We're a start-up that sells curtain wall surveys, and rope crews are too slow and too exposed. I need a robot that hangs on a rope, works its way up and down the facade and inspects it. It should photograph the glass and frames, take thermal pictures, and tap panels beside it for looseness, out to 0.6 m from its middle. Leave room for another 0.5 kg of sensor next to the cameras. We must know where on the facade each finding is, also where satellite reception is poor.

Facades go up to 100 m, with cover caps standing 25 mm off the glass. The roof offers anchors and nothing else. The working rope is 10 mm, often worn to 9, wet and dirty. A second rope carries our fall arrester. I want 0.15 m/s up and down, and half a metre of shift to either side so one rope drop covers a bay. It works in rain (IP54), up to 35 °C and in wind of 8 m/s. It has to stay under 60 kg, and under 1.2 m wide and 1.5 m high on the wall while it travels. Our ground unit can send up isolated 400 V DC at 4 A. On board we stay at 48 V. If the supply fails it must come down by itself, and if everything is dead somebody must still be able to lower it. A stop, from the robot or the ground, must not let it swing off the wall.

It's a premium tool: reliability comes before cost, but we can't waste money. We'll build 20 a year, and I want the first few with survey crews this season. We're a small machine-building shop with two fitters, and there's no money for moulds or dies.

---

## What the wall and the rope ask

I budget 48 kg. The estimated weights of the pieces add up to 53.9 kg, so I size everything for 529 N. At 100 m the hanging supply and camera cables add perhaps 12 kg.

Three cases govern:
- **Arm stretched out.** The centre of mass lies about 390 mm from the wall.
- **Arm at the wall.** It moves in to about 279 mm.
- **Arm out sideways.** It twists the robot on the wall with about 47 N m, the same torque that the swing joint holds.

The rope enters 328 mm from the wall, between the two centres of mass. The tipping moments are then 529 × 0.062 = 33 N m one way and 529 × 0.049 = 26 N m the other.

## Ways to climb, hold on and reach

| Choice | Taken | Alternative | Why it loses |
|---|---|---|---|
| Climbing | Driven sheave that grips the rope | Drum on board | 100 m of rope weighs about 6.5 kg: 60.4 kg in all, even if the drum is as light as the sheave |
| Holding on | Two suction chambers | Two 300 mm propellers | 175 N of thrust takes about 4 kW, and the ground unit gives 1.6 kW |
| Shifting sideways | Four steered wheels | Fixed wheels | They don't drive sideways, and their tyres resist with 0.6 × 175 = 105 N |
| Reaching | Own six-axis arm | Factory arm of this reach, about 20 kg | About 62 kg in all |
| Reaching | Own six-axis arm | Cross rail | 0.6 m to each side uses up the 1.2 m width |

The body is a box 490 × 520 × 240 mm. Four outriggers carry the wheels on a track of 763 mm and a base of 1,041 mm.

## Gripping a dirty rope

The sheave has a 100 mm pitch circle and a 26° V between two stainless cheeks. Rounded ribs grip the rope without cutting its sheath. The rope wraps 230° up to a sprung roller, which supplies tail tension when no rope hangs below.

For a slimy 9 mm rope (friction 0.12), the V raises friction to 0.12 / sin 13° = 0.53. The roller presses with about 154 N, so the grip is 0.53 × 154 × e^(0.53 × 4.0), roughly 690 N against 529.

The brake holds 1.3 × 80 = 104 N m at the sheave, nearly four times the 26 N m that the weight asks. A centrifugal brake limits the descent when a pull ring lifts the main one.

## Staying on the glass

Each 600 W fan empties one chamber. At 2.1 kPa over 0.096 m², less 26 N of skirt springs, the wheels are pressed on with 175 N. This assumes a mean gap of 2.7 mm under the skirts.

The suction acts 165 mm above the body's middle. With the arm at the wall, the lower wheels keep 175 × (521 − 165) / 1,041 − 26 / 1.041 = 35 N. With the arm out sideways they carry about 50 N. Tyres pointing up the wall then resist the twist with 0.6 × 50 × 1.04 = 31 N m, short of the 47, so the wheel motors must hold the other 16 N m.

The skirts float on sprung rods and follow the wall 26 mm past the tyres, so they still reach the glass when the wheels stand on 25 mm caps. How much leaks in beside a cap has to be measured. Hoods and rods stay 30 mm off the glass.

## Torque at each axis

| Axis | Needed, N m | Rated, N m | Drive |
|---|---|---|---|
| Sheave | 26; 32 with 100 m of cables | 44 | 200 W servo, 80:1 |
| Wheel | 2.6 at the most loaded tyre's grip, 0.6 × 70 N | 4 | 30 W gearmotor |
| Steering | under 1 | 6 | 2.2 N m gearmotor, 3:1 spur gears |
| Swing, shoulder | 47, 45 | 49 | 0.7 N m × 100 × 0.7 |
| Elbow | 20 | 26 | 0.38 N m × 100 × 0.7 |
| Roll, tilt, twist | up to about 5 | 5.4 | limited by the reducer |

The arm's needs are estimates from its weights, with 0.5 kg added at the head. Each joint is a cartridge with frameless motor, strain-wave reducer, crossed roller bearing, brake and two encoders. Three sizes serve six joints, so the fitters learn one build.

The sheave turns in two 6005 bearings, each steering shaft in two 6805. A wheel carries at most about 70 N. With the tyre's grip of 42 N added, the 5 mm leg plate sees (70 × 170 + 42 × 206) / 361 = 57 MPa at its last bolts.

## Pieces for twenty a year without moulds

| Pieces | Material | Process | What it asks of the shape |
|---|---|---|---|
| Back plate, deck, hatch, leg plates | Aluminium 6061-T6 | Laser | Flat; clinch nuts carry many threads |
| Walls, climber plates | Aluminium 5052-H32 | Laser, brake | Plain channels |
| Outriggers | Aluminium 6063-T6 box tube | Saw, drill | Key holes opposite the bolts |
| Covers, ducts, chambers, head, mast | PA12 | Nylon powder printing | Thin walls, bosses for tapping screws |
| Upper arm; shoulder, elbow and wrist housings | Aluminium A356 | Sand casting, bored | One core; stock in the seats |
| Joint housings and flanges, arm base, forearm | Aluminium 6061-T6 | Turning | Round, with drilled circles |
| Sheave cheeks | Stainless 304 | Turning, milling, tumbling | Flutes open to the rim |
| Rotor shafts | Stainless 303 | Turning | One flat at each end |
| Steering gears, pinions | 7075-T6, stainless 420 | Hobbing | Room for the hob to run out |

Motors, reducers, bearings, brakes, fans, battery, cameras, lidar and power units are bought.

## Power, position and stopping

Fans, climber and electronics take 1,200 + 150 + 50 = 1,400 W. The converter gives 55 V × 28 A = 1,540 W. It loses up to 105 W into a heat sink in one fan's duct: 35 + 105 × 0.3 = 67 °C.

A 48 V, 12 Ah battery takes over when the tether fails. Coming down 100 m takes 8.5 minutes, or about 200 of its 576 Wh. A third of its charge, 192 Wh, wouldn't reach the ground, so a gauge in the battery reports to the main board, and the controller brings the robot down at half charge.

Ranging aerials sit in the four leg pods, which end 60 mm above the deck. A satellite receiver, inertial unit, barometer and lidar add to them. A button on the robot and a radio stop both cut climber, arm, legs and mast, and the brakes of climber and arm fall in. The fans run on.

The arm's bus cable runs through the hollow joints. The camera cable runs outside, with a spare loop for the swing. The supply and camera cables each have a clamp on the deck, so their sockets don't carry the hanging length.

## Building and opening it

1. Fit computer, 24 V converter, rope and fan controllers and main board to the back plate, then climber, fans with the 400 V converter, and the walls with the other boxed units.
2. Bolt in the four bench-built legs, then close corners and deck.
3. Fit battery, hatch and mast. Build the arm outward from its base.
4. Add head, suction chambers and skirts, then thread the rope.

The battery comes out under a six-screw hatch. With the left wall off, a window shows roller, stripper and sheave.

## Against the brief

| Target | Verdict |
|---|---|
| 60 kg | Met as drawn on estimated weights, 53.9 kg; the added sensor and 8 mm leg plates make it 55.5, to be weighed with the wheel brakes. My own 48 kg budget is missed |
| 1.2 × 1.5 m | Met: about 1.04 × 1.32 m over the turning wheels' cable loops |
| 0.15 m/s | Met: 37.5 rpm gives 0.196 m/s |
| Tapping at 0.6 m | Met to the sides on dry glass: the wrist reaches 0.69 m. In rain the twist needs a tyre friction of at least 47 / (175 × 0.646) = 0.42, so the tread must be proved or the suction raised. The aerial pods block diagonal reach |
| Photos, thermal pictures | Cameras provided; picture quality to be tested |
| 0.5 kg extra | Mount and socket provided on the head's left side, level with the cameras. The bare 2.2 mm wall would hold no screw, so four closed bosses, 32 × 48 mm apart, take 3.5 mm tapping screws. The socket carries Ethernet and 48 V for up to 10 W, of the 140 W that the converter has left. Torque to be checked on weighed pieces, as swing takes 47 of 49 N m and the wrist about 5 of 5.4, and mount and socket add up to 0.4 |
| Half-metre shift | Missed in the top 3 m, where 647 × 0.5 / 3 = 108 N, cables included, exceeds the tyres' 105; wet glass makes it worse. May the crew cover that stretch in a second drop, with both ropes hung further to the side? |
| 25 mm caps | Clearance met by 5 mm. Rolling over them sideways takes a friction of tan(53° / 2) = 0.5 before the rope's pull, so wet glass is likely to defeat it; larger wheels have to be worked out, then tested |
| Worn, dirty rope | Missed when slimy, and the grip is to be tested: the margin of 1.3 is used up if the friction is 0.11 instead of 0.12. With 100 m of cables hanging, the 64 N of rope below the sheave helps: (690 + 64 × 8.3) / (647 + 64) = 1.7. The roller's spring must press twice as hard, for 1,380 / 529 = 2.6; its fork, its travel on the squeezed rope, of which a 9 mm rope leaves 5 - 2.7 = 2.3 mm, and the rope's wear need checking |
| Wind, IP54, 35 °C, position | To be tested; the joint between chamber and back plate is the doubtful seam. Wind presses on 100 m of hanging lines with 1.1 × 38 Pa × 2.8 m² = 117 N, more than the tyres' 105, so they need steadying from the ground. Heat in the closed body and the places of the ranging beacons have to be worked out |
| Descent without supply | Met: half a charge is 288 Wh against 200, or 259 at 0.15 m/s. The controller reads the battery's gauge, brings the robot down at half charge and starts no climb below it. An aged pack holds less, so that limit must be set in Wh |
| Lowering when dead | Missed from roof and ground: somebody must reach the ring on the robot's side. A cord must work it from the ground, over a guide, since the ring pulls sideways above a leg, and with the locking pin drawn before the climb. The guide's place has to be worked out, and a return spring that keeps the cord's weight and the wind from lifting the brake |
| Stop without swinging off | Missed with the arm out sideways: it stays pressed on while the fans have power, but the wheels have no brakes, and with the motors dead the tyres' 31 N m can't hold the 47, so it can turn. Whether it also rolls back under its rope is to be tested. The wheels need spring-applied brakes, weak enough to slip under the robot's weight when it's lowered dead. Whether they fit into the 18 mm above the wheel motors, and whether locked tyres hold on wet glass, must be checked |
| Fall arrester | Not shown: the M8 lifting eye is rated for 140 kg, or 1.4 kN, and an arrester may brake with 6 kN. It takes an arrest-rated eye, with block and screws worked out for that load, then tested |
| 400 V at 4 A | Not shown: 1,400 + 105 = 1,505 W, and 4² × 4.7 = 75 W in 200 m of 0.75 mm² core, make 1,580 of 1,600 before any charging. The cores have to be chosen and the fans' draw measured |
| 48 V on board | Met behind the converter, nominally; the bus reaches 55 V |
| Cost | Not costed; quotes must come in before any order |
| First few this season, 20 a year | No moulds or dies: the castings need only patterns and core boxes. Build hours for two fitters and delivery times are still to be worked out |

One more weak spot is a hard landing on a single wheel. The full 529 N would bring the leg plate to about 249 MPa, past the 240 that 6061-T6 guarantees, even without impact. The plate must grow to 8 mm, for 97 MPa.

## Not yet safe to hang over a street

The model that follows doesn't have the stronger roller spring, the wheel brakes, the release cord, the arrest-rated eye and the thicker leg plates. They hold up its release, and so do the tests of rope grip, stop and fall arrester.

design.py (build123d, millimetres) builds the pieces and their assembly, and ends with product, the parts list, where each made piece names the folder of its shop programs. Its other words: bodies: what moves as one, the first standing still; joins: how the copies of a body hold; joints: a tree, each at 0 in the pose drawn; stops: copies that meet at the end of a range; couples: gears, screws, belts and cables; springs: their two ends; cables: drawn only; order: each copy with the way it comes from, and how far; show: about six seconds of the product at work; stands: false if it is held, hung or bolted down; mounted: what a wall, door or bench holds; yearly: how many are made in a year; spec: the ratings, loads, sizes and flows of such a product; drives: what moves each axis; tools: tool points with their payload; tolerances: datums, sizes and fits that matter, by piece. Part 1 of 6:

FILE: design.py
"""Rope-hung facade inspection robot: body with rope climber, four steered legs, six-axis arm, sensor head, lidar mast."""
import math
from collections import defaultdict
from dataclasses import dataclass
from functools import cache, partial

from build123d import *


# Sizes are in the robot's own frame: x along the wall, y up the wall, z out from the wall.
PITCH = {2.5: 0.45, 3: 0.5, 4: 0.7, 5: 0.8, 6: 1.0, 8: 1.25}
CLEAR = {2.5: 2.9, 3: 3.4, 4: 4.5, 5: 5.5, 6: 6.6, 8: 9.0}
CLINCH_HOLE = {4: 5.4, 6: 8.7}
SLIP = 0.04  # comes off a shaft that slides or is bonded in
PLAY, LASER_PLAY = 0.5, 0.4  # across a printed seat, and across a laser-cut pilot hole
BOND_GAP = 0.15  # all round a printed piece that is bonded in
DIAMOND_LAND, DIAMOND_FLANK = 0.3, 30  # a diamond pin: the width of its two lands, as a share of its diameter, and the slope of its flats
PIN_PRESS = 0.015  # r6: its shank is this much over its H7 hole, so that it can't turn
PIN_POSITION = 0.03  # the zone of a reamed pin hole about the register that centres its piece
SEAT_PRESS = 0.01  # M7: a seat that grips a bearing's outer ring is this much under it
TAPPING_D, TAPPING_PILOT, TAPPING_CLEAR, FORMING_PILOT = 3.5, 2.8, 4.0, 2.5
PANEL_THREAD, PANEL_HOLE = 16, 16.5  # M16 x 1.5 on buttons, aerials and sockets
BEARINGS = {"6801": (12, 21, 5, 14.9), "6805": (25, 37, 7, 28.8), "6001": (12, 28, 8, 17.1), "6005": (25, 47, 12, 32)}  # bore, outside, width, inner ring

# Body
BODY_W, BODY_H, BODY_R = 490, 520, 70
BACK, BACK_T = 140, 4
DECK, DECK_T = 380, 3
FLOOR, CEILING = BACK + BACK_T, DECK - DECK_T
DEPTH, MIDDLE = CEILING - FLOOR, (CEILING + FLOOR) / 2
WALL_L, WALL_T, WALL_FLANGE, WALL_HOLE = 330, 2, 22, 13
WALL_SCREWS = (-130, 0, 130)
WALLS = {"top": (0, BODY_H / 2), "left": (90, BODY_W / 2), "bottom": (180, BODY_H / 2), "right": (270, BODY_W / 2)}  # turn, distance
CORNER_T, CORNER_GAP = 3, 0.3
CORNER_SCREWS = ((172, 251), (236, 174))
QUARTERS = ((1, 1), (-1, 1), (-1, -1), (1, -1))
HATCH_Y, HATCH_W, HATCH_H, HATCH_T = -187, 330, 134, 3
HATCH_OPENING = (300, 94)
HATCH_SCREWS = [(x, side * (HATCH_Y + BODY_H / 2 - WALL_HOLE)) for side in (-1, 1) for x in WALL_SCREWS]  # the lower row goes on into the bottom wall
FOAM_T, FOAM_GAP, SPACER_D, BATTERY_PAD = 3, 2, 8, (40, 20, 12)  # gaskets are squeezed by a third, the pad by a quarter
PULLS_AT, PULL_SPAN = ((-80, -28), (80, -28)), 64
STOP_AT, SWITCH_AT = (138, 305), (132, 240)  # x and z on the bottom wall
GNSS_AT, WHIP_AT, TETHER_AT = (80, 170), (205, 222), (-130, 170)
EDGE_STRIP_T = 2
DECK_STUDS, TOP_STUD, BACK_STUD, EARTH_TAG = ((-75, 170), (-75, 205)), (-55, 100), (-75, 6), (16, 0.8)  # earth studs, masked when the sheets are coated
RELEASE_LEVER = (54, 62)  # the rope brake's hand release: from the motor's axis, and from its flange
TETHER_D, CAMERA_CABLE, MAIN_CABLE = 8, 5, 11
CLAMPS = {"Tether clamp": ((-140, -10), TETHER_D), "Camera cable clamp": ((-78, -85), CAMERA_CABLE)}  # they bear the lengths that hang to the ground
CAMERA_LOOP_Y = -225  # the camera cable's spare loop hangs to here; it feeds through the straps' eyes when the arm winds the cable up
CLAMP, CLAMP_AXIS, CLAMP_SCREWS = (36, 22, 34), 25, ((-11, 0), (11, 0))
DRAINS_AT, DRAIN_HOLE = ((-150, 180), (150, 180)), 12  # x and z on the bottom wall
TAG_EYE_AT, LIFT_EYE_Z = (-32, -150), 250
BATTERY, BATTERY_AT, CRADLE_T = (250, 88, 85), (-10, -188, 260), 2.5
BATTERY_HANDLE, HANDLE_BAR = (130, 22, 28), 7
BATTERY_PLUG, BATTERY_PLUG_X, PLUG_NOSE = (30, 24, 22), -100, (20, 14, 12)
CRADLE_SCREWS = [(x, z) for x in (-95, 95) for z in (15, 65)]
FAN_AT, FAN_Z, FAN_BORE, FAN_OD, FAN_L, FAN_HUB = (155, 75), 250, 90, 97, 60, 56
DUCT_BORE, DUCT_T, DUCT_FLANGE, DUCT_PCD = FAN_OD + PLAY, 2.2, 110, 110
FAN_LEAD_D, FAN_LEAD_Z, FAN_SCREW_Z, DUCT_SEAL_D, SEAL_L = 6.5, 320, 298, 12, 4
GRILLE_SLOT, GRILLE_PITCH = 8, 11.5  # a finger stays out
CHAMBER, CHAMBER_AT, CHAMBER_R, CHAMBER_T, CHAMBER_LEAN = (212, 218), (119, 131), 20, 2.5, 34  # each fan empties one, behind the body
CHAMBER_NECK, NECK_SEAL, LUG_D, LUG_T = (43, 80), (6, 2.5), 15, 4  # the straight part on which the skirt's frame slides; its pile strip's width and squeezed height
NECK_RIB, RIB_ACCESS_D = (21, 12), 9  # a rib inside the neck: its width along the sides and along the ends, and the driver's way through it to the lugs
CHAMBER_LUGS = ((0, -115), (0, 103), (-98, -50), (98, -50), (-98, 60), (98, 60))
FRAME_Z, FRAME_RIM, FRAME_TOP, FRAME_T = 38, (6, 3), 76, 2
SKIRT_BACK, SKIRT_T, SKIRT_FLARE = 6, 2, 7  # 32 of bristle, which gives way to cover caps
SKIRT_REACH = 26  # the skirt follows the wall this far past the tyres, when they stand on cover caps of 25
ROD, ROD_HEAD, ROD_THREAD, RODS_AT, ROD_EYE = (8, 60), (13, 5.5), (6, 11), (93, 60), (16, 4, 8.6)  # shoulder screws ISO 7379; the short, wide eyes let the frame tilt
SKIRT_SPRING_WIRE, SKIRT_SPRING_OD, SKIRT_SPRING_COILS, SKIRT_SPRING_FREE = 0.6, 10.2, 20, 80  # four press with 13 N, and with 6 N at full reach
SENSOR_AT, SENSOR_H, SENSOR_THREAD = (108, 205), 26, 5  # a pressure sensor over each chamber
SINK_X, SINK_W, SINK_L, SINK_T, SINK_FINS = 52, 134, 92, 8, (11, 1.6, 6.6, 48)  # heat sink in the left duct; fins: count, thickness, pitch, height
SINK_WINDOW, SINK_FLANGE, SINK_SCREWS, SINK_FEET = 71, (124, 4), (56, 14), 35
TETHER_CONVERTER, CONVERTER_SCREWS, CONVERTER_STUD = (110, 90, 36), (61, 32), (-40, 10)
BOARD_AT, BOARD, BOARD_LIFT, BOARD_T = (-135, -60), (150, 110), 10, 1.6
BOARD_HOLES = [(x, y) for x in (-70, 0, 70) for y in (-50, 0, 50) if x or y]
BOARD_PORTS = {"supply": (-52, -40), "leg 1": (50, -40), "leg 2": (-50, 40), "leg 3": (-22, -40), "leg 4": (22, -40), "mast": (50, 40), "gnss": (20, 40),
               "contactor": (-20, 40), "computer": (62, -16), "drives": (62, 14), "stop": (-62, -14), "remote": (-62, 14), "fans": (3.5, 40), "poles": (-36, -22), "battery": (0, -40)}
EAR, EAR_T, STRIP_H = 12, 4, 6  # mounting ears and terminal strip of the boxed units
UNITS = {"Computer": (110, 90, 40), "Rope driver": (86, 56, 26), "Converter": (86, 56, 24), "Fan controller": (56, 28, 16),
         "Contactor": (110, 46, 44), "Fuse block": (110, 44, 36), "Brake resistor": (70, 30, 16), "Charger": (86, 56, 24), "Stop receiver": (70, 40, 22)}
FLOOR_UNITS = (("Computer", 135, -60, 0), ("Rope driver", 72, -200, 0), ("Converter", -72, -200, 0), ("Fan controller", 72, 175, 90), ("Fan controller", -72, 175, 90))
WALL_UNITS = {"left": (("Contactor", -70, -5), ("Fuse block", -70, 65)), "right": (("Brake resistor", 60, 85),), "top": (("Charger", -100, 58), ("Stop receiver", -100, -15))}
BUS_D, MOTOR_CABLE, MAST_CABLE, LEG_CABLE, WHEEL_CABLE = 3.4, 2, 4, 5, 4.5  # cables that a grommet closes on

# Rope climber
ROPE_D, ROPE_IN, ROPE_OUT = 10, 328, 178  # it comes in between the centres of mass with the arm at the wall (279) and stretched out (390)
CHANNEL, CLIMBER_T, CLIMBER_FLANGE, CLIMBER_HOLE = 18, 3, 30, 18
CLIMBER_Y = (-130, 235)
CLIMBER_SCREWS = (-110, 130, 215)
CLIMBER_X = CHANNEL + CLIMBER_HOLE
ARM_LEAD_HOLE, ARM_LEAD_D = (18, 358), 12
SIGHT_AT, SIGHT, SIGHT_COVER, SIGHT_T, SIGHT_SCREWS = (17, 255), (34, 86), (48, 116), 3, ((0, -51), (0, 51))  # shows pinch roller, stripper and the sheave's rim
SHEAVE_R, SHEAVE_OD, SHEAVE_ROOT, SHEAVE_VEE, SHEAVE_ROOM = 50, 108, 76, 13, 115
SHEAVE_AT = (-50, ROPE_IN - SHEAVE_R)  # the loaded rope runs straight onto it
CHEEK_T, CHEEK_WEB, CHEEK_DISH, SHEAVE_SEAT, SHEAVE_PCD = 10, 5, 68, 29, 42
GRIP_COUNT, GRIP_R, GRIP_BLEND, GRIP_DEPTH, GRIP_FROM = 12, 3, 2, 1.8, 45  # round flutes, blended into the flank all round
SHAFT_FLANGE, SHAFT_FLANGE_T, REDUCER_SHAFT, KEY_W, KEY_TOP = 54, 8, 14, 5, 9.3
HOLDER_D, HOLDER_L, HOLDER_PILOT = 82, 22, 54
SERVO_FLANGE, SERVO_PILOT, SERVO_PCD, REDUCER_L, SERVO_L = 60, 50, 70, 88, 108  # 60 mm servo flange
IDLER_R, IDLER_OD, IDLER_W, IDLER_GROOVE, IDLER_LIP = 32, 76, 20, 11, 25
IDLERS_AT = ((50, 272), (128, ROPE_OUT + IDLER_R))
PIN_COLLAR = 16
GUIDE_D, GUIDE_T, GUIDE_SPIGOT, GUIDE_BORE, GUIDE_PCD = 50, 10, 22, 16, 38
TAIL_TUBE, TUBE_PLAY = (25, 1.5, 122), 0.3  # the play comes off the spigot that is bonded into its raw bore
TRACK_BORE, TRACK_T, WHEEL_GAP, DRAIN_D = 13, 2.5, 1.5, 8
GUIDE_L, WIPER_T, TRACK_MOUTH, TRACK_SOCKET = 14, 3, 18, 11  # the mouth is wider than the guide, so the loaded rope bears on metal only
TRACK_BOSSES, TROUGH_BOSSES = ((-30, 197), (66, 203), (150, 300)), ((-62, 198), (-106, 212))
TRACK_WEB = ((-60, ROPE_OUT), (128, ROPE_OUT), (240, ROPE_IN), (-60, ROPE_IN))
TROUGH_OPENING, TROUGH_SPIGOT = 82, 8
PAN_RIM, PAN_FLOOR = -104, ((-122, CEILING - 6), (-134, ROPE_OUT), (-131, FLOOR + 1))
STRIPPER_T, STRIPPER_ROOT, STRIPPER_EDGE, STRIPPER_BACK, STRIPPER_L = 3, SHEAVE_ROOT / 2 + 0.6, 44.5, 20, 64
STRIPPER_TIP, STRIPPER_RAMP, STRIPPER_ROUND = (39.6, 6), 10, 1  # the tip lies 2 under the thinnest rope that the roller follows
STRIPPER_SCREWS = ((35, 52), (25.5, 58.5))
PINCH_ANGLE, PINCH_TRAVEL, PINCH_PIN, PINCH_CHEEK = -40, (-5, 3.2), 30, 52
FORK_FROM, FORK_TO, FORK_W, FORK_T = 60, 89, 20, 20
SPRING_WIRE, SPRING_OD, SPRING_COILS, SPRING_FREE, SPRING_L = 2.5, 18, 8, 50, 34  # presses with 185 N, and with 125 N at the end of its travel
ANCHOR_L, ANCHOR_H, ANCHOR_Y, ANCHOR_SPAN = 46, 40, 222, 24

# Legs: u runs out along the outrigger from the centre of the body's corner
LEG_ROOT = (BODY_W / 2 - BODY_R, BODY_H / 2 - BODY_R)
LEG_ANGLE, LEG_REACH = 58, 390
STEER_AT = (LEG_ROOT[0] + LEG_REACH * math.cos(math.radians(LEG_ANGLE)), LEG_ROOT[1] + LEG_REACH * math.sin(math.radians(LEG_ANGLE)))
TUBE_W, TUBE_H, TUBE_T, TUBE_FROM, TUBE_TO, TUBE_MITRE = 50, 60, 3, -45, 262, 35
ROOT_BOLTS = [(u, v) for u in (-28, 36) for v in (-12, 12)]
PLATE_BOLTS = [(u, v) for u in (170, 220) for v in (-12, 12)]
ACCESS_D, LEG_LEAD_U, LEG_LEAD_D = 12, 130, 22
PLATE_Z, PLATE_T, PLATE_W, PLATE_FROM = FLOOR + TUBE_H, 5, 104, 76
PLATE_TOP = PLATE_Z + PLATE_T
COVER_SCREWS = [(u, v) for u in (110, 200, 290) for v in (-44, 44)]
COVER_T, COVER_OPENING, COVER_EDGE = 2, 76, 8
COVER_PLAN = ((195, 203), (265, 203), (318, 318), (440, 352), (440, 578), (322, 578), (212, 412), (156, 250))
COVER_TOP, COVER_R = 305, 24
STEP_PLAN, STEP_TOP = ((252, 436), (404, 436), (404, 552), (334, 552)), 332
TOWER, TOWER_R, TOWER_TOP = 108, 22, 348
TOWER_PANEL, TOWER_PANEL_Z, PANEL_RIBS = (58, 24, 2), 321, (6, 3, 8)  # a ribbed panel on the end face: count, width and pitch of its grooves
BREATHER_D, BREATHER_Z = 16, 252  # a round breather in the middle of each cover's outer flank
POST_AT, POST, POD_AT, POD, POD_R = (322, 372), (70, 70), (352, 372), (144, 84), 20
POD_Z, POD_TOP, RADOME_T = 372, 430, 10
POD_SCREW_X, UWB, UWB_AT = 63, (44, 36, 10), (386, 372, 403)
# Steering drive
STEER_BODY, STEER_FLANGE, STEER_FLANGE_T, STEER_PCD, STEER_Z = 46, 70, 6, 59, (186, 220)
STEER_BORE, STEER_NECK, STEER_LIP, STEER_LEAD_Z, STEER_LEAD_D, GEAR_PCD = 12, 32, 34, 162, 14, 18.5
STEER_BORE_END = 152  # the bore is blind toward the tyre
MODULE, GEAR_TEETH, PINION_TEETH, GEAR_W, BACKLASH = 1, 60, 20, 8, 0.08
GEAR_Z, GEAR_CENTRES = STEER_Z[1] + 4, MODULE * (GEAR_TEETH + PINION_TEETH) / 2
PINION_HUB, PINION_HUB_L, STEER_SHAFT = 16, 9, 8
MOUNT_L, MOUNT_W, MOUNT_H, MOUNT_T, MOUNT_FOOT = 44, 68, 41, 5, (28, 12)
STEER_MOTOR, STEER_PILOT, STEER_MOTOR_PCD = (36, 85), 20, 28
MOUNT_SCREW_X, MOUNT_DOWEL = (-15, -1), (3, 10)  # a dowel, a diamond pin and the housing's bore set the gears' centres
# Wheel modules
WHEEL_D, WHEEL_W, RIM_D, AXLE_D, AXLE_FLAT = 125, 40, 100, 12, 5
AXLE_Z = WHEEL_D / 2
HUB_BOSS, HUB_CORE = 27, (17, 46)  # the core is a metal hexagon: across flats, length
CARRIER_W, CARRIER_L, CARRIER_H, CARRIER_T, CARRIER_TOP = 60, 70, 100, 6, 135
FOOT_D, FOOT_T, FOOT_PCD, FOOT_PILOT = 46, 8, 38, 16
GEARBOX, GEARBOX_SCREW, WHEEL_MOTOR_TOP = (32, 48, 62), 16, 186
HOOD_X, HOOD_L, HOOD_FROM, HOOD_T, HOOD_RIM, HOOD_SCREW_Y = (-50, 72), 170, 30, 2, 3, 29  # cover caps of 25 pass under the hood

HANGS_AT = STEER_AT[1] + HOOD_L / 2 + HOOD_RIM  # middle of the body above the foot of the wall
ROBOT = Pos(0, 0, HANGS_AT) * Rot(90, 0, 0)


@dataclass(frozen=True)
class Drive:
    """One size of arm joint. Its axis is z, the output looks to +z, and z = 0 is the middle of the moving gap. Inside."""
    name: str
    od: float  # links and black rings
    seat: float  # spigots in the links
    lip: float
    grip: float
    gear_d: float  # strain wave reducer
    gear_l: float
    out_d: float  # its flexspline
    race: tuple  # its crossed roller bearing: pitch circle, width
    wall: float
    rear_d: float
    stator_d: float
    rotor_d: float
    stack: float
    brake_d: float
    brake_l: float
    post_pcd: float
    radial: tuple  # count, thread, length
    case: tuple  # count, thread, length, circle
    output: tuple
    drop: float  # from the gap to the neck's axis
    dowel: tuple = ()  # two diamond pins key the output to its flange, and two of CASE_DOWEL the reducer to its housing; pilot and bore do the centring

    face = property(lambda j: HALF_GAP + j.lip)
    screw_z = property(lambda j: j.face + j.grip / 2)
    gear_end = property(lambda j: GEAR_TOP - j.gear_l)
    race_end = property(lambda j: GEAR_TOP - j.race[1])
    clip_z = property(lambda j: j.gear_end + WAVE_FROM + WAVE_W)
    wall_end = property(lambda j: j.gear_end - j.wall)
    sleeve_end = property(lambda j: j.wall_end - j.stack - 5)
    plate_end = property(lambda j: j.sleeve_end - 4)
    brake_end = property(lambda j: j.plate_end - j.brake_l)
    board_z = property(lambda j: j.brake_end - 7)
    board_back = property(lambda j: j.board_z - BOARD_T)
    board_d = property(lambda j: j.post_pcd + 7)
    barrel_end = property(lambda j: j.board_z - 15)
    lead_r = property(lambda j: j.brake_d / 2 + 2)
    hub_d = property(lambda j: j.gear_d - 8)
    tapped_z = property(lambda j: FLANGE_WEB - j.output[2] - 2)


# Arm
HALF_GAP, GEAR_TOP, OUTPUT_Z, FLANGE_WEB, FLANGE_PILOT = 0.5, -6, -5, 2, 16
LARGE = Drive("Large", 98, 88, 10, 13, 72, 40, 54, (46, 11), 9, 80, 68, 40, 20, 54, 13, 74, (6, 4, 12), (12, 3, 40, 64), (8, 5, 16, 34), 70, (4, 12))
MEDIUM = Drive("Medium", 78, 70, 6, 12, 60, 37, 43, (37, 10), 9, 65, 52, 30, 18, 40, 13, 58, (6, 3, 8), (8, 3, 35, 52), (8, 4, 16, 27), 72, (3, 10))
SMALL = Drive("Small", 68, 60, 5, 11, 50, 19, 35, (31, 7), 8, 55, 42, 24, 14, 32, 10, 48, (4, 3, 8), (6, 2.5, 20, 43), (6, 3, 12, 23), 50)
RATIO, CASE_DOWEL = 100, (3, 10)
# The reducers' screws are of class 12.9, drawn to 60 % of their yield. At friction 0.15, before the dowels count, output and case hold 192 and 190 N m (large: peak 107,
# brake 150), 94 and 103 (medium: 70, 60), 34 and 43 (small: 19, 25).
ROTOR_SHAFT, ROTOR_FLAT, ROTOR_BORE, ROTOR_SEAT, ROTOR_LIP = 12, 5.5, 8.7, 18, 18.5
WAVE_FROM, WAVE_W, CLIP_GROOVE = 0.5, 7, (11.5, 1.1)  # groove for a circlip DIN 471 12 x 1
CONDUIT_D, CONDUIT_T, CONDUIT_END, CONDUIT_PITCH, CONDUIT_NUT, CONDUIT_BUSH = 8, 1.5, 7, 0.75, (10, 2.5), (9, 5)
POST_START, MOTOR_LEAD, BRAKE_LEAD, BUS_IN, BUS_R, PLUG_H = 60, 226, 256, 110, 21.5, 5.7  # angles on the driver board; the bus's plugs are Molex PicoBlade
MOTOR_LEAD_D = 3
RING_FACE, RING_HUB = 4.7, 9.5  # behind the brake: the faces leave 0.5 to the encoder chips, and the output ring's hub reaches through the board
RING_SEAT, RING_SHOULDERS, ROTOR_TAIL = 11, (1, -2.8), -2.5  # from the brake's back: the shoulders of the motor's and the output's ring, and the rotor shaft's end
SINK = 0.3  # countersunk heads lie this far under a round face
CAP_H, CAP_SPIGOT, CAP_T, CAP_WALL, CAP_BOSS, CAP_SCREW = 9, 8, 2, 3, 9, 12
BORE_STOCK, CAST_WALL, BLEND = 1.5, 4, 5
BASE_H, BASE_FLANGE, BASE_FLANGE_T, BASE_OPENING, BASE_BOLT_Y = 110, 128, 7, 76, 44
BASE_DOWEL, BASE_DOWEL_R, BASE_DOWEL_ANGLES = (5, 12), 57, (0, 160)  # the arm goes back on in one way only
DECK_SLOT = 6  # the second dowel goes into a slot of this length, which points at the first
SWING_TURN = 215  # brings both sockets of the first board over the gap between the climber plates
CUP_X, CUP_L, CUP_FLOOR, CUP_T, CUP_RIM, BUS_SEAL_D = (-10, 16.5), 52, 350, 1.5, 1.2, 8  # the cup that shuts the deck under the arm
CUP_FLARE = 4.5  # its mouth opens over the climber plate's bend, under the board's plugs
SHOULDER_H, UPPER_ARM, FOREARM, ROLL_AT, WRIST, WRIST_TILT = 200, 380, 400, 62, 140, 8
UPPER_TUBE = ((0, 66), (95, 66), (250, 57), (UPPER_ARM, 56))  # distance from the shoulder, diameter
UPPER_RISE, UPPER_BARREL = (50, 43), (89, 77)  # the tube's axis and the barrels' ends above the shoulder's gap
FOREARM_D, FOREARM_BORE, FOREARM_FLARE, FOREARM_SEAT, WRIST_NECK = 52, 44, (75, 140), 12, 52
TOOL_T, TOOL_RIM, TOOL_PILOT, TOOL_PCD, TOOL_DOWEL = 10, (63, 6.5), 31.5, 50, (6, 12)  # ISO 9409-1-50-4-M6
LINK_TOP, LINK_REAR, LINK_W, LINK_T, LINK_PLAY = 32, 40, 36, 4.5, 0.1
STRAP_AT, STRAP_W, STRAP_EYE = (80, 20), (22, 12), 7


@dataclass(frozen=True)
class Tee:
    """A cast joint housing: a barrel for one joint along z, and a neck along +x for the link before or after it."""
    joint: Drive
    root_d: float
    end_d: float
    length: float
    seat: float
    grip: float
    radial: tuple


SHOULDER_TEE = Tee(LARGE, 84, LARGE.od, SHOULDER_H - BASE_H - LARGE.face, LARGE.seat, LARGE.grip, LARGE.radial)
ELBOW_TEE = Tee(MEDIUM, SMALL.od, SMALL.od, ROLL_AT - SMALL.face, SMALL.seat, SMALL.grip, SMALL.radial)
WRIST_TEE = Tee(SMALL, FOREARM_D + 8, FOREARM_D + 8, WRIST_NECK, FOREARM_D, FOREARM_SEAT, SMALL.radial)
ELBOW_Z = MEDIUM.drop - LARGE.drop
FOREARM_END = -(FOREARM - ROLL_AT - WRIST_NECK + FOREARM_SEAT)

# Sensor head: z along the last axis from the tool flange, y up
HEAD_W, HEAD_Y, HEAD_H, HEAD_R, HEAD_T, LID_T = 176, (-85, 245), 84, 24, 2.2, 8
HEAD_SCREWS = [(x, y) for x in (-81, 81) for y in (-40, 85, 215)]
NOSE_W, NOSE_L, NOSE_FROM, NOSE_SCREWS = 124, 80, 26, [(x, z) for x in (-52, 52) for z in (38, 70)]
HAMMER_Y, HAMMER, HAMMER_STROKE, HAMMER_SCREW_X = 42, (30, 50), 10, 21
STRIKER_THREAD, STRIKER_RELIEF, STRIKER_D = (5, -3, -10), 3.8, 10
STRIKER_SEAL, STRIKER_BOSS = (16, 4), (24, 3)
STEREO_Y, STEREO, STEREO_BASE, THERMAL_Y, THERMAL, CAMERA_Z, PORT_D = 160, (90, 25, 25), 60, 105, (24, 24, 25), 62, 16
HUB_Y, HUB = 62, (70, 36, 14)
BOW_D, BOW_W, BOW_L, BOW_R, BOW_ANGLE, BOW_AT = 10, 194, 130, 40, 50, (-58, 48)
BOW_LUG, BOW_SOCKET, BOW_SEAT = 19, 18, 7
HEAD_BOSS, HUB_Z, SPIGOT_BORE, SPIGOT_COLLAR, SPIGOT_COLLAR_T, SPIGOT_L = 7, 16, 22, 62, 4, 4
LID_RIM, LID_PANEL = (5, 1.5), (138, 296)  # a raised rim round the face's panel
LID_STRAKE, LID_STRAKE_X = (4, 260, 1), 46  # and two low ribs along it
HEAD_RAILS, HEAD_RAIL_Y, HEAD_RAIL = (22, 74), 5, (90, 6, 3)
LID_RIBS = ((-55, 55), (-15, 55, 132, 195))
GLAND_AT, GLAND_BLISTER, MICROPHONE_AT = (130, 42), (70, 44, 14), (-15, 52)
ADDED_AT, ADDED_SCREWS, ADDED_SOCKET_AT = (165, 42), (16, 24), (110, 42)  # mount and socket for another 0.5 kg of sensor, on the side without the gland

# Lidar mast
MAST_AT, MAST_LEAD_D = (90, BODY_H / 2 + 50), 14
BRACKET, BRACKET_SCREWS = (120, 100, 80), [(x, z) for x in (-36, 36) for z in (-26, -62)]
MAST_LEADS, MAST_LEAD_Z, MAST_EXIT = ((0, 28), (-24, 8)), -45, (8, 24)  # where the servos' and the lidar's cables rise, come in and leave
MAST_FOOT_T = 6
MAST_BASE, MAST_SCREWS, MAST_TOP_T = (110, 96, 46), [(x, y) for x in (-46, 46) for y in (-39, 39)], 5
SERVO, SERVO_AXIS, HORN_D, HORN_T, HORN_PCD = (28.5, 46.5, 34), 13, 20, 6, 13
SERVO_HOLES = [(x, y) for x in (-11, 11) for y in (10, -30)]
TURRET_D, TURRET_FOOT, TURRET_DRUM, TURRET_TOP, TILT_Z, THRUST_T = 68, 6, 70, 114, 134, 1
TURRET_FLANGE, TURRET_FLANGE_T, KEEPER_D, KEEPER_T = 78, 3, 88, 7.5
KEEPER_SCREWS = [(sx * 42, sy * 19) for sx, sy in QUARTERS]
YOKE_H, YOKE_T, YOKE_W = 25, 4, 40
LIDAR_D, LIDAR, LIDAR_PCD = 62, (60, 26, 20), 34  # body, window and cap


# ---------------------------------------------------------------- sketches and holes that many pieces share

UP, DOWN = (0, 0, 1), (0, 0, -1)
ON_BASE = (Align.CENTER, Align.CENTER, Align.MIN)


@dataclass(frozen=True)
class Bore:
    """A hole. With thread it is tapped that deep, and d is the thread's size; with ream it is reamed that deep; sink is the countersink's diameter."""
    at: tuple
    along: tuple
    d: float
    depth: float
    thread: float = 0
    sink: float = 0
    through: bool = True
    ream: float = 0

    drill = property(lambda h: round(round((h.d - PITCH[h.d]) * 20) / 20, 2) if h.thread else round(h.d - 0.2, 2) if h.ream else h.d)


def polar(r, angle):
    return r * math.cos(math.radians(angle)), r * math.sin(math.radians(angle))


def circle_of(count, pcd, start=0):
    return [polar(pcd / 2, start + 360 * k / count) for k in range(count)]


def plain(points, z, along, d, depth):
    return [Bore((x, y, z), along, d, depth) for x, y in points]


def tapped(points, z, along, d, depth):
    return [Bore((x, y, z), along, d, depth, depth) for x, y in points]


def blind(at, along, d, engaged):
    """A tapped blind hole for a screw that goes in so far."""
    thread = round(engaged + 2 * PITCH[d], 1)
    return Bore(at, along, d, round(thread + 2 * PITCH[d], 1), thread, through=False)


def reamed(points, z, along, d, depth, through=True):
    """H7 holes for dowels."""
    return [Bore((x, y, z), along, d, depth if through else depth + 1.2, through=through, ream=depth) for x, y in points]


def spokes(count, d, frame, start=None):
    """Points round a diameter about the frame's z, each with the way in."""
    angles = [(180 / count if start is None else start) + 360 * k / count for k in range(count)]
    return [(tuple(point(frame, *polar(d / 2, a), 0)), tuple(way(frame, (*polar(-1, a), 0)))) for a in angles]


def sunk_round(count, thread, od, wall, frame, start=None):
    return [Bore(at, along, CLEAR[thread], wall + 0.5, sink=round(2.24 * thread + 2 * SINK, 2)) for at, along in spokes(count, od, frame, start)]


def tapped_round(count, thread, od, wall, frame, start=None):
    return [Bore(at, along, thread, wall + 0.5, wall + 0.5) for at, along in spokes(count, od, frame, start)]


def point(frame, x=0, y=0, z=0):
    return [round(v, 4) for v in (frame * Pos(x, y, z)).position]


def way(frame, direction=UP):
    return [round(v, 6) for v in ((frame * Pos(*direction)).position - frame.position).normalized()]


def facing(at, direction):
    return Location(Plane(at, z_dir=direction))


def drilled(holes):
    """The room that these holes take."""
    rooms = []
    for h in holes:
        r, core = h.d / 2, h.drill / 2
        side = [(h.sink / 2, 0), (r, h.sink / 2 - r)] if h.sink else [(r, 0)]
        if h.through:
            side += [(r, h.depth), (0, h.depth)]
        else:
            side += [(r, sized), (core, sized)] if (sized := h.thread or h.ream) else []
            side += [(core, h.depth), (0, h.depth + 0.6 * core)]
        outline = Wire.make_polygon([(x, 0, z) for x, z in [(0, 0), *side]])
        rooms.append(Solid.revolve(Face(outline), 360, Axis.Z).moved(facing(h.at, h.along)))
    return rooms


def broken(profile, size=0.3):
    """A lathe profile of (diameter, z) with a chamfer on each square outside corner."""
    turn = lambda a, b, c: (b[0] - a[0]) * (c[1] - b[1]) - (b[1] - a[1]) * (c[0] - b[0])
    sense = sum(a[0] * b[1] - b[0] * a[1] for a, b in zip(profile, profile[1:] + profile[:1]))
    out = []
    for a, b, c in zip(profile[-1:] + profile[:-1], profile, profile[1:] + profile[:1]):
        legs = [((p[0] - b[0]) / 2, p[1] - b[1]) for p in (a, c)]
        if b[0] and turn(a, b, c) * sense > 0 and all(0 in leg and math.hypot(*leg) > 2.4 * size for leg in legs):
            out += [(b[0] + 2 * size * dr / math.hypot(dr, dz), b[1] + size * dz / math.hypot(dr, dz)) for dr, dz in legs]
        else:
            out.append(b)
    return out


def tight_seat(number):
    """Diameter and depth of the seat for a pressed-in bearing."""
    _, outside, width, _ = BEARINGS[number]
    return outside - SEAT_PRESS, width


def ring(bore, outside, z0, z1, edge=0.3):
    profile = [(bore, z0), (outside, z0), (outside, z1), (bore, z1)]
    return broken(profile, edge) if edge else profile


def half_section(profile, plane=Plane.XZ):
    with BuildSketch(plane) as section:
        Polygon(*[(d / 2, z) for d, z in profile], align=None)
    return section.sketch


def discs(points, d, z, plane=Plane.XY):
    with BuildSketch(plane.offset(z)) as sketch:
        with Locations(*points):
            Circle(d / 2)
    return sketch.sketch


def pad(centre, w, h, r, z, plane=Plane.XY):
    with BuildSketch(plane.offset(z)) as sketch:
        with Locations(centre):
            RectangleRounded(w, h, r) if r else Rectangle(w, h)
    return sketch.sketch


def hexagon(across, z):
    with BuildSketch(Plane.XY.offset(z)) as sketch:
        RegularPolygon(across / 2, 6, major_radius=False)
    return sketch.sketch


def outline(points, r, z=0, inset=0, plane=Plane.XY):
    """A polygon, drawn anticlockwise, with round corners."""
    with BuildSketch(plane.offset(z)) as sketch:
        Polygon(*points, align=None)
        fillet(sketch.vertices(), r)
        if inset:
            offset(amount=-inset)
    return sketch.sketch


def block(sketch, height, top=0, bottom=0):
    """A sketch raised along z, with its top and bottom edges rounded."""
    with BuildPart() as part:
        extrude(sketch, height, dir=UP)
        for index, r in ((-1, top), (0, bottom)):
            if r:
                fillet(part.faces().sort_by(Axis.Z)[index].edges(), r)
    return part.part


def turned(profile, holes=()):
    with BuildPart() as part:
        revolve(half_section(profile), Axis.Z)
        if holes:
            add(drilled(holes), mode=Mode.SUBTRACT)
    return part.part


def d_section(d, flat, z):
    """A round with one flat on its +y side, flat from the axis."""
    with BuildSketch(Plane.XY.offset(z)) as sketch:
        Circle(d / 2)
        with Locations((0, flat)):
            Rectangle(d, d, align=(Align.CENTER, Align.MIN), mode=Mode.SUBTRACT)
    return sketch.sketch


def teeth(count, z):
    """Involute spur teeth, 20 degrees, with a gap on +x."""
    r = MODULE * count / 2
    base, tip, root = r * math.cos(math.radians(20)), r + MODULE, r - 1.25 * MODULE
    involute = lambda radius: math.tan(a := math.acos(min(base / radius, 1))) - a
    half = lambda radius: math.degrees((math.pi * MODULE - BACKLASH) / (4 * r) + involute(r) - involute(radius))
    radii = [max(base, root) + (tip - max(base, root)) * f for f in (0, 0.4, 1)]
    edges, corners = [], []
    for k in range(count):
        for side, steps in ((-1, radii), (1, radii[::-1])):
            flank = [polar(radius, 360 * (k + 0.5) / count + side * half(radius)) for radius in steps]
            foot = [polar(root, 360 * (k + 0.5) / count + side * half(root))] if root < base else []
            corners.append((foot + flank if side < 0 else flank + foot, flank))
    for (points, flank), (after, _) in zip(corners, corners[1:] + corners[:1]):
        edges.append(Edge.make_three_point_arc(*flank))
        edges += [Edge.make_line(a, b) for a, b in zip(points, points[1:]) if not (a in flank and b in flank)]
        edges.append(Edge.make_line(points[-1], after[0]))
    return Face(Wire(edges)).moved(Pos(0, 0, z))


# ---------------------------------------------------------------- standard parts

@cache
def make_screw(kind, d, length):
    tip = [(0, -length), (0.8 * d, -length), (d, -length + 0.1 * d)]
    if kind == "Cap":
        head, top = {2.5: 4.5, 3: 5.5, 4: 7, 5: 8.5, 6: 10}[d], d
        profile = tip + [(d, 0), (head, 0), (head, 0.9 * d), (0.9 * head, top)]
    elif kind == "Button":
        head, top = {3: 5.7, 4: 7.6, 5: 9.5, 6: 10.5}[d], 0.55 * d
        profile = tip + [(d, 0), (head, 0), (head, 0.15 * top), (0.9 * head, 0.4 * top), (0.45 * head, top)]
    elif kind == "Sunk":
        top = 0
        profile = tip + [(d, -0.62 * d), (2.24 * d, 0)]
    elif kind == "Set":
        top = 0
        profile = tip + [(d, 0)]
    else:
        top = 2.9
        profile = [(0, -length), (0.7, -length), (d, -length + 2.8), (d, 0), (6.6, 0), (6.6, 1.7), (4.5, top)]
    with BuildPart() as screw:
        revolve(half_section(profile + [(0, top)]), Axis.Z)
        extrude(hexagon((0.8 if kind == "Cap" else 0.55) * d, top), -0.4 * d, mode=Mode.SUBTRACT)
    return screw.part


@cache
def make_nut(d, across, height):
    with BuildPart() as nut:
        extrude(hexagon(across, 0), height)
        Cylinder(d / 2, height, align=ON_BASE, mode=Mode.SUBTRACT)
    return nut.part


@cache
def make_clinch_nut(d):
    body, height = {4: (7.9, 2), 6: (11, 4)}[d]
    return turned([(d, -0.9), (CLINCH_HOLE[d], -0.9), (CLINCH_HOLE[d], 0), (body, 0), (body, height), (d, height)])


@cache
def make_bearing_ring(number, outer):
    bore, outside, width, race = BEARINGS[number]
    return turned(ring(race + 0.1, outside, 0, width) if outer else ring(bore, race, 0, width))


def make_washer():
    return turned(ring(5.3, 15, 0, 1.2, 0))


def make_hatch_spacer():
    return turned(ring(4.3, SPACER_D, 0, FOAM_GAP, 0))


def make_cable_bush():
    return turned(ring(STEER_BORE - 3, STEER_BORE, -10, 0, 0.5))


def make_dowel(d, length):
    return turned(ring(0, d, 0, length, d / 10))


def make_diamond_pin(d, length):
    """A round shank, and a head that slips in and is relieved to two lands: it locates along y, and gives 0.06 each way along x."""
    shank, head, edge, land, slope = length / 2, d - SLIP, d / 10, DIAMOND_LAND * d / 2, math.tan(math.radians(DIAMOND_FLANK))
    rise = math.sqrt((head / 2) ** 2 - land ** 2) + land / slope
    with BuildPart() as pin:
        revolve(half_section(broken([(0, 0), (d + PIN_PRESS, 0), (d + PIN_PRESS, shank), (head, shank), (head, length), (0, length)], edge)), Axis.Z)
        with BuildSketch(Plane.XY.offset(shank)):
            Circle(d)
            Polygon((rise * slope, 0), (0, rise), (-rise * slope, 0), (0, -rise), align=None, mode=Mode.SUBTRACT)
        extrude(amount=length - shank, mode=Mode.SUBTRACT)
    return pin.part


def make_circlip():
    with BuildPart() as clip:
        revolve(half_section(ring(CLIP_GROOVE[0], 15, 0, 1, 0)), Axis.Z)
        extrude(pad((0, ROTOR_SHAFT / 2), 2, 5, 0, 0), 1, mode=Mode.SUBTRACT)
    return clip.part


def make_earth_stud():
    return turned([(0, 0), (4, 0), (4, 11.5), (3.1, 12), (0, 12)])


def make_earth_tag():
    length, t = EARTH_TAG
    with BuildPart() as tag:
        extrude(discs([(0, 0)], 8, 0), t)
        extrude(pad((-length / 2, 0), length, 4, 0, 0), t)
        extrude(pad((4 - length, 0), 8, 4, 0, 0), 4)
        extrude(discs([(0, 0)], 4.3, 0), t, mode=Mode.SUBTRACT)
    return tag.part


def make_cable_clamp(name):
    with BuildPart() as clamp:
        add(block(pad((0, 0), *CLAMP[:2], 3, 0), CLAMP_AXIS, 0.6))
        add(block(pad((0, 0), *CLAMP[:2], 3, CLAMP_AXIS), CLAMP[2] - CLAMP_AXIS, 2, 0.6))
        extrude(discs([(0, CLAMP_AXIS)], CLAMPS[name][1], 0, Plane.XZ), CLAMP[1], both=True, mode=Mode.SUBTRACT)
        extrude(discs(CLAMP_SCREWS, CLEAR[4], 0), CLAMP[2], mode=Mode.SUBTRACT)
    return clamp.part


@cache
def make_pillar(d, length, stud):
    """A hexagon spacer with a stud below and a tapped hole above."""
    with BuildPart() as pillar:
        extrude(hexagon(d + 2, 0), length)
        extrude(discs([(0, 0)], d, 0), -stud)
        extrude(discs([(0, 0)], d, length), -7, mode=Mode.SUBTRACT)
    return pillar.part


def make_gland():
    with BuildPart() as gland:
        revolve(half_section([(6.5, -8), (12, -8), (12, 5.5), (16.7, 5.5), (16.7, 16), (12, 22), (6.5, 22)]), Axis.Z)
        extrude(hexagon(15, 0), 3.5)
        extrude(discs([(0, 0)], 6.5, 0), 3.5, mode=Mode.SUBTRACT)
    return gland.part


GROMMETS = {"Arm grommet": (ARM_LEAD_D, CLIMBER_T, BUS_D), "Mast grommet": (MAST_LEAD_D, WALL_T, MAST_CABLE), "Leg grommet": (LEG_LEAD_D, TUBE_T + PLATE_T, LEG_CABLE)}  # hole, panel, cable


def make_grommet(name):
    hole, panel, bore = GROMMETS[name]
    lip = hole + 2
    return turned([(bore, -1.5), (hole, -1.5), (lip, 0), (hole, 0), (hole, panel), (lip + 2, panel), (lip + 2, panel + 1.5), (bore, panel + 1.5)])


def make_cable_seal(bore, outside):
    return turned(ring(bore, outside, -SEAL_L, 0, 0.4))


def make_wiper(bore, outside, width):
    """A rubber ring whose lip looks to +z."""
    return turned([(bore + 2, 0), (outside, 0), (outside, width), (bore, width), (bore, width - 1)])


def make_lead_sleeve():
    return turned(ring(MOTOR_CABLE, MOTOR_LEAD_D, 0, 7, 0))


def make_hole_plug(d, panel):
    return turned([(0, -1.5), (d, -1.5), (d + 2, 0), (d, 0), (d, panel), (d + 4, panel), (d + 3, panel + 1), (0, panel + 1)])


def make_eye_bolt():
    with BuildPart() as eye:
        revolve(half_section([(0, -13), (8, -13), (8, 0), (20, 0), (20, 3), (12, 8), (0, 8)]), Axis.Z)
        with Locations(Pos(0, 0, 19) * Rot(90, 0, 0)):
            Torus(14, 4)
    return eye.part


def panel_part(above, behind):
    """A button, aerial or socket on an M16 x 1.5 bush, with its contacts behind the panel."""
    return turned([(0, -behind), (14, -behind), (14, -14), (PANEL_THREAD, -14), (PANEL_THREAD, 0), *above])


def make_stop_button():
    return panel_part([(30, 0), (30, 8), (18, 10), (18, 18), (44, 20), (44, 27), (38, 32), (22, 35), (0, 36)], 32)


def make_main_switch():
    with BuildPart() as switch:
        add(panel_part([(32, 0), (32, 7), (26, 12), (0, 12)], 32))
        add(block(pad((0, 0), 8, 26, 3, 11), 14, 2))
    return switch.part


def make_gnss_aerial():
    return panel_part([(60, 0), (60, 8), (54, 15), (36, 19), (0, 20)], 22)


def make_whip_aerial():
    return panel_part([(20, 0), (20, 6), (12, 10), (11, 30), (8, 60), (5, 64), (0, 64)], 22)


def make_tether_socket():
    return panel_part([(26, 0), (26, 4), (20, 5), (20, 10), (24, 11), (24, 22), (16, 30), (0, 30)], 22)


def make_brake_release():
    with BuildPart() as release:
        add(panel_part([(24, 0), (24, 4), (10, 6), (10, 12), (0, 12)], 22))
        with Locations(Pos(0, 0, 21) * Rot(90, 0, 0)):
            Torus(11, 2)
    return release.part


def make_pressure_sensor():
    with BuildPart() as sensor:
        revolve(half_section([(0, 4), (1.5, 4), (1.5, -BACK_T), (SENSOR_THREAD, -BACK_T), (SENSOR_THREAD, 0), (11, 0), (11, SENSOR_H - 4), (7, SENSOR_H), (0, SENSOR_H)]), Axis.Z)
        extrude(hexagon(12, 5), 6)
    return sensor.part


def make_microphone():
    return panel_part([(24, 0), (24, 5), (20, 8), (14, 8), (14, 6), (0, 6)], 22)


def make_sensor_socket():
    return panel_part([(24, 0), (24, 4), (18, 5), (18, 12), (0, 12)], 22)


def make_pull():
    with BuildPart() as pull:
        add(block(pad((0, 0), PULL_SPAN + 16, 20, 6, 0), 16, 4))
        extrude(pad((0, 0), PULL_SPAN - 16, 22, 0, 0), 10, mode=Mode.SUBTRACT)
        extrude(discs([(-PULL_SPAN / 2, 0), (PULL_SPAN / 2, 0)], 4, 0), 10, mode=Mode.SUBTRACT)
    return pull.part


def ears(size):
    return [(side * (size[0] + EAR) / 2, 0) for side in (-1, 1)]


def boxed_unit(size, hole=CLEAR[4]):
    """A sealed electrical unit with two ears, cooling ribs and a strip of keyed sockets on top."""
    length, width, height = size
    with BuildPart() as unit:
        extrude(pad((0, 0), length + 2 * EAR, width, 4, 0), EAR_T)
        extrude(pad((0, 0), length, width, 3, 0), height)
        extrude(pad((0, 0), length - 10, 12, 1, height), STRIP_H)
        for y in range(10, int(width / 2) - 2, 6):
            for side in (-1, 1):
                extrude(pad((0, side * y), length - 8, 2, 0, height), 3)
        extrude(discs(ears(size), hole, 0), EAR_T, mode=Mode.SUBTRACT)
    return unit.part


def make_unit(name):
    on_wall = any(name == unit[0] for units in WALL_UNITS.values() for unit in units)
    return boxed_unit(UNITS[name], 4 if on_wall else CLEAR[4])


CONVERTER_POINTS = [(sx * CONVERTER_SCREWS[0], sy * CONVERTER_SCREWS[1]) for sx, sy in QUARTERS]


def make_tether_converter():
    """It is cooled through its base plate. Its sockets lie on the +y side, and its case has an earth stud."""
    length, width, height = TETHER_CONVERTER
    with BuildPart() as converter:
        extrude(pad((0, 0), length + 2 * EAR, width, 4, 0), EAR_T)
        extrude(pad((0, 0), length, width, 3, 0), height)
        extrude(pad((0, height / 2), length - 10, 12, 1, -width / 2, Plane.XZ), -STRIP_H)
        extrude(discs([CONVERTER_STUD], 4, height), 8)
        extrude(discs(CONVERTER_POINTS, CLEAR[4], 0), EAR_T, mode=Mode.SUBTRACT)
    return converter.part


def make_battery():
    """Its handle and its socket look to the hatch."""
    (length, width, height), (span, wide, high) = BATTERY, BATTERY_HANDLE
    with BuildPart() as battery:
        extrude(pad((0, height), span, 2 * high, 12, 0, Plane.XZ), wide / 2, both=True)
        extrude(pad((0, height), span - 4 * HANDLE_BAR, 2 * (high - HANDLE_BAR), 6, 0, Plane.XZ), wide / 2, both=True, mode=Mode.SUBTRACT)
        add(block(pad((0, 0), length, width, 6, 0), height, 3, 3))
        extrude(pad((BATTERY_PLUG_X, 0), *PLUG_NOSE[:2], 3, height), -PLUG_NOSE[2], mode=Mode.SUBTRACT)
    return battery.part


def make_battery_plug():
    with BuildPart() as plug:
        add(block(pad((0, 0), *BATTERY_PLUG[:2], 4, 0), BATTERY_PLUG[2], 3))
        extrude(pad((0, 0), *PLUG_NOSE[:2], 3, 0), -PLUG_NOSE[2])
    return plug.part



def post_points(j):
    return circle_of(3, j.post_pcd, POST_START)


def case_points(j):
    return circle_of(j.case[0], j.case[3])


def output_points(j):
    return circle_of(j.output[0], j.output[3])


def dowel_points(j, screws):
    """Two places on a circle of screws, midway between neighbours."""
    return circle_of(2, screws[3], 180 / screws[0]) if j.dowel else []


def joint_housing_profile(j):
    seat, (race, width) = j.seat - SLIP, tight_seat("6801")
    return broken([(j.gear_d + SLIP, -HALF_GAP), (j.od, -HALF_GAP), (j.od, -j.face), (seat, -j.face), (seat, -j.face - j.grip), (j.rear_d, -j.face - j.grip),
                   (j.rear_d, j.sleeve_end), (j.stator_d + SLIP, j.sleeve_end), (j.stator_d + SLIP, j.wall_end - 4), (j.stator_d - 2, j.wall_end - 4),
                   (j.stator_d - 2, j.wall_end), (race, j.wall_end), (race, j.wall_end + width), (ROTOR_LIP, j.wall_end + width), (ROTOR_LIP, j.gear_end),
                   (j.gear_d + SLIP, j.gear_end)])


def joint_housing_holes(j):
    return ([blind((*p, j.gear_end), DOWN, j.case[1], 1.5 * j.case[1]) for p in case_points(j)] + [blind((*p, j.sleeve_end), UP, 2.5, 4) for p in post_points(j)]
            + reamed(dowel_points(j, j.case), j.gear_end, DOWN, CASE_DOWEL[0], CASE_DOWEL[1] / 2, through=False)
            + tapped_round(*j.radial[:2], j.seat, (j.seat - j.gear_d) / 2, Pos(0, 0, -j.screw_z)))


def make_joint_housing(j):
    with BuildPart() as housing:
        revolve(half_section(joint_housing_profile(j)), Axis.Z)
        add(drilled(joint_housing_holes(j)), mode=Mode.SUBTRACT)
    return housing.part


def end_shield_profile(j):
    _, race, width, _ = BEARINGS["6801"]
    front = j.sleeve_end + 3
    return broken([(race, front), (j.stator_d, front), (j.stator_d, j.sleeve_end), (j.rear_d, j.sleeve_end), (j.rear_d, j.plate_end), (ROTOR_LIP, j.plate_end),
                   (ROTOR_LIP, front - width), (race, front - width)])


def end_shield_holes(j):
    return plain(post_points(j), j.sleeve_end, DOWN, CLEAR[2.5], 4) + plain([polar(j.lead_r, MOTOR_LEAD)], j.sleeve_end + 3, DOWN, MOTOR_LEAD_D, 7)

def make_end_shield(j):
    with BuildPart() as shield:
        revolve(half_section(end_shield_profile(j)), Axis.Z)
        add(drilled(end_shield_holes(j)), mode=Mode.SUBTRACT)
    return shield.part


def clip_groove(j):
    d, width = CLIP_GROOVE
    return [(d, j.clip_z + width), (d, j.clip_z)]


def rotor_shaft_profile(j):
    front, rear, collar, tail, shoulder = j.gear_end + 10, j.sleeve_end + 3, j.wall_end - 4, j.brake_end + ROTOR_TAIL, j.brake_end + RING_SHOULDERS[0]
    (bush, bush_l), groove, seat = CONDUIT_BUSH, clip_groove(j), RING_SEAT - SLIP
    return broken([(ROTOR_BORE, front), (ROTOR_SHAFT, front), (ROTOR_SHAFT, groove[0][1]), *groove, (ROTOR_SHAFT, j.clip_z), (ROTOR_SHAFT, j.wall_end), (14.5, j.wall_end),
                   (14.5, collar + 2), (ROTOR_SEAT + 3, collar + 2), (ROTOR_SEAT + 3, collar), (ROTOR_SEAT - SLIP, collar), (ROTOR_SEAT - SLIP, rear + 2), (14.5, rear + 2), (14.5, rear),
                   (ROTOR_SHAFT, rear), (ROTOR_SHAFT, shoulder), (seat, shoulder), (seat, tail), (bush, tail), (bush, tail + bush_l), (ROTOR_BORE, tail + bush_l)])


def rotor_flats(j):
    """Where the flats for the wave generator and the brake's hub begin, the way they run out, and their lengths."""
    return (j.gear_end + WAVE_FROM, 1, 10), (j.plate_end, -1, j.brake_l - RING_SHOULDERS[0])


def make_rotor_shaft(j):
    with BuildPart() as shaft:
        revolve(half_section(rotor_shaft_profile(j)), Axis.Z)
        for z, sense, length in rotor_flats(j):
            extrude(pad((0, ROTOR_FLAT + 1), ROTOR_SHAFT, 2, 0, z), length * sense, mode=Mode.SUBTRACT)
    return shaft.part


def flange_profile(j, outside):
    """The hub that sits on the reducer and runs in the seal, then the outside that is given."""
    bore, pilot = CONDUIT_END, FLANGE_PILOT - SLIP
    return broken([(bore, FLANGE_WEB), (bore, OUTPUT_Z - 2), (pilot, OUTPUT_Z - 2), (pilot, OUTPUT_Z), (j.hub_d, OUTPUT_Z), (j.hub_d, HALF_GAP), (j.od, HALF_GAP), *outside])


def output_flange_profile(j):
    top, seat, pocket = j.face + j.grip, j.seat - SLIP, j.gear_d
    return flange_profile(j, [(j.od, j.face), (seat, j.face), (seat, top), (pocket, top), (pocket, FLANGE_WEB + 2), (j.hub_d - 6, FLANGE_WEB + 2), (j.hub_d - 6, FLANGE_WEB)])


def flange_holes(j):
    web = FLANGE_WEB - OUTPUT_Z
    return plain(output_points(j), FLANGE_WEB, DOWN, CLEAR[j.output[1]], web) + (reamed(dowel_points(j, j.output), FLANGE_WEB, DOWN, j.dowel[0], web) if j.dowel else [])


def output_flange_holes(j):
    return flange_holes(j) + tapped_round(*j.radial[:2], j.seat, (j.seat - j.gear_d) / 2, Pos(0, 0, j.screw_z))


def make_output_flange(j):
    with BuildPart() as flange:
        revolve(half_section(output_flange_profile(j)), Axis.Z)
        add(drilled(output_flange_holes(j)), mode=Mode.SUBTRACT)
    return flange.part


TOOL_POINTS, TOOL_PIN = circle_of(4, TOOL_PCD, 45), [(TOOL_PCD / 2, 0)]


def tool_flange_profile():
    top, (rim, rim_l) = HALF_GAP + TOOL_T, TOOL_RIM
    return flange_profile(SMALL, [(SMALL.od, top - rim_l), (rim, top - rim_l), (rim, top), (TOOL_PILOT, top), (TOOL_PILOT, FLANGE_WEB)])


def tool_flange_holes():
    top, (pin, pin_l) = HALF_GAP + TOOL_T, TOOL_DOWEL
    return flange_holes(SMALL) + tapped(TOOL_POINTS, top, DOWN, 6, TOOL_T) + reamed(TOOL_PIN, top, DOWN, pin, pin_l / 2, through=False)


def make_tool_flange():
    with BuildPart() as flange:
        revolve(half_section(tool_flange_profile()), Axis.Z)
        add(drilled(tool_flange_holes()), mode=Mode.SUBTRACT)
    return flange.part


def conduit_threads(j):
    """From each end to 2 past its nut: rear, front."""
    return [(z + sense * (CONDUIT_NUT[1] + 1), z - sense * 2) for z, sense in ((j.brake_end - RING_HUB, -1), (FLANGE_WEB, 1))]


def conduit_profile(j):
    (rear, _), (front, _) = conduit_threads(j)
    bore, spigot, stop, shoulder = CONDUIT_D - 2 * CONDUIT_T, CONDUIT_END - SLIP, OUTPUT_Z - 2, j.brake_end + RING_SHOULDERS[1]
    return broken([(bore, front), (spigot, front), (spigot, stop), (CONDUIT_D, stop), (CONDUIT_D, shoulder), (spigot, shoulder), (spigot, rear), (bore, rear)])


def make_conduit(j):
    """Keeps the cable off the rotor shaft. A nut draws it against the output flange; its far end runs in a bush, where a second nut holds the output encoder's ring."""
    with BuildPart() as tube:
        revolve(half_section(conduit_profile(j)), Axis.Z)
    return tube.part


def make_conduit_bush():
    """It also keeps the reducer's grease from the brake and the encoders."""
    return turned(ring(CONDUIT_D + SLIP, CONDUIT_BUSH[0], 0, CONDUIT_BUSH[1], 0))


def make_driver_board(j):
    with BuildPart() as board:
        with BuildSketch():
            Circle(j.board_d / 2)
            Circle(CONDUIT_D / 2 + 1, mode=Mode.SUBTRACT)
            with Locations(*post_points(j)):
                Circle(2.7 / 2, mode=Mode.SUBTRACT)
        extrude(amount=BOARD_T)
    return board.part


def case_head_z(j):
    return j.gear_end - 1.5 * j.case[1] + j.case[2]


def make_reducer_body(j):
    """Circular spline and the outer race of the crossed roller bearing."""
    race, spline = j.race[0] + 0.2, j.out_d + 0.2
    with BuildPart() as body:
        revolve(half_section(broken([(race, GEAR_TOP), (j.gear_d, GEAR_TOP), (j.gear_d, j.gear_end), (spline, j.gear_end), (spline, j.race_end), (race, j.race_end)], 0.5)), Axis.Z)
        extrude(discs(case_points(j), CLEAR[j.case[1]], j.gear_end), j.gear_l, mode=Mode.SUBTRACT)
        extrude(discs(case_points(j), 2 * j.case[1], case_head_z(j)), j.gear_l, mode=Mode.SUBTRACT)
        if j.dowel:
            extrude(discs(dowel_points(j, j.case), CASE_DOWEL[0], j.gear_end), CASE_DOWEL[1] / 2 + 1, mode=Mode.SUBTRACT)
    return body.part


def make_reducer_output(j):
    """Flexspline cup on the inner race."""
    race, back, cup = j.race[0], j.race_end - 0.2, j.out_d - 2
    floor = back - (2 if j.dowel else 1)  # thicker under the long screws
    with BuildPart() as output:
        revolve(half_section([(FLANGE_PILOT, OUTPUT_Z), (race, OUTPUT_Z), (race, back), (j.out_d, back), (j.out_d, j.gear_end + 1), (cup, j.gear_end + 1), (cup, floor),
                              (ROTOR_BORE, floor), (ROTOR_BORE, OUTPUT_Z - 2.5), (FLANGE_PILOT, OUTPUT_Z - 2.5)]), Axis.Z)
        extrude(discs(output_points(j), j.output[1], OUTPUT_Z), j.tapped_z - OUTPUT_Z, mode=Mode.SUBTRACT)
        if j.dowel:
            extrude(discs(dowel_points(j, j.output), j.dowel[0], OUTPUT_Z), -j.dowel[1] / 2 - 1, mode=Mode.SUBTRACT)
    return output.part


def on_rotor_flat(profile):
    with BuildPart() as hub:
        revolve(half_section(profile), Axis.Z)
        extrude(d_section(ROTOR_SHAFT + SLIP, ROTOR_FLAT + SLIP, 0), LARGE.brake_end, mode=Mode.SUBTRACT)
    return hub.part


def make_wave_generator(j):
    return on_rotor_flat(ring(0, j.out_d - 2.2, j.gear_end + WAVE_FROM, j.clip_z))


def make_lip_seal(j):
    return turned([(j.gear_d + SLIP, -1), (j.gear_d + SLIP, -5), (j.gear_d - 2, -5), (j.gear_d - 2, -2.5), (j.hub_d, -4), (j.hub_d, -3), (j.hub_d + 2, -1)])


def make_stator(j):
    front, rear, bore, coil = j.wall_end - 1, j.wall_end - 1 - j.stack, j.rotor_d + 1, j.stator_d - 3
    return turned(broken([(bore, front), (coil, front), (coil, front - 3), (j.stator_d, front - 3), (j.stator_d, rear + 3), (coil, rear + 3), (coil, rear), (bore, rear)]))


def make_rotor(j):
    return turned(ring(ROTOR_SEAT, j.rotor_d, j.wall_end - j.stack + 2, j.wall_end - 4))
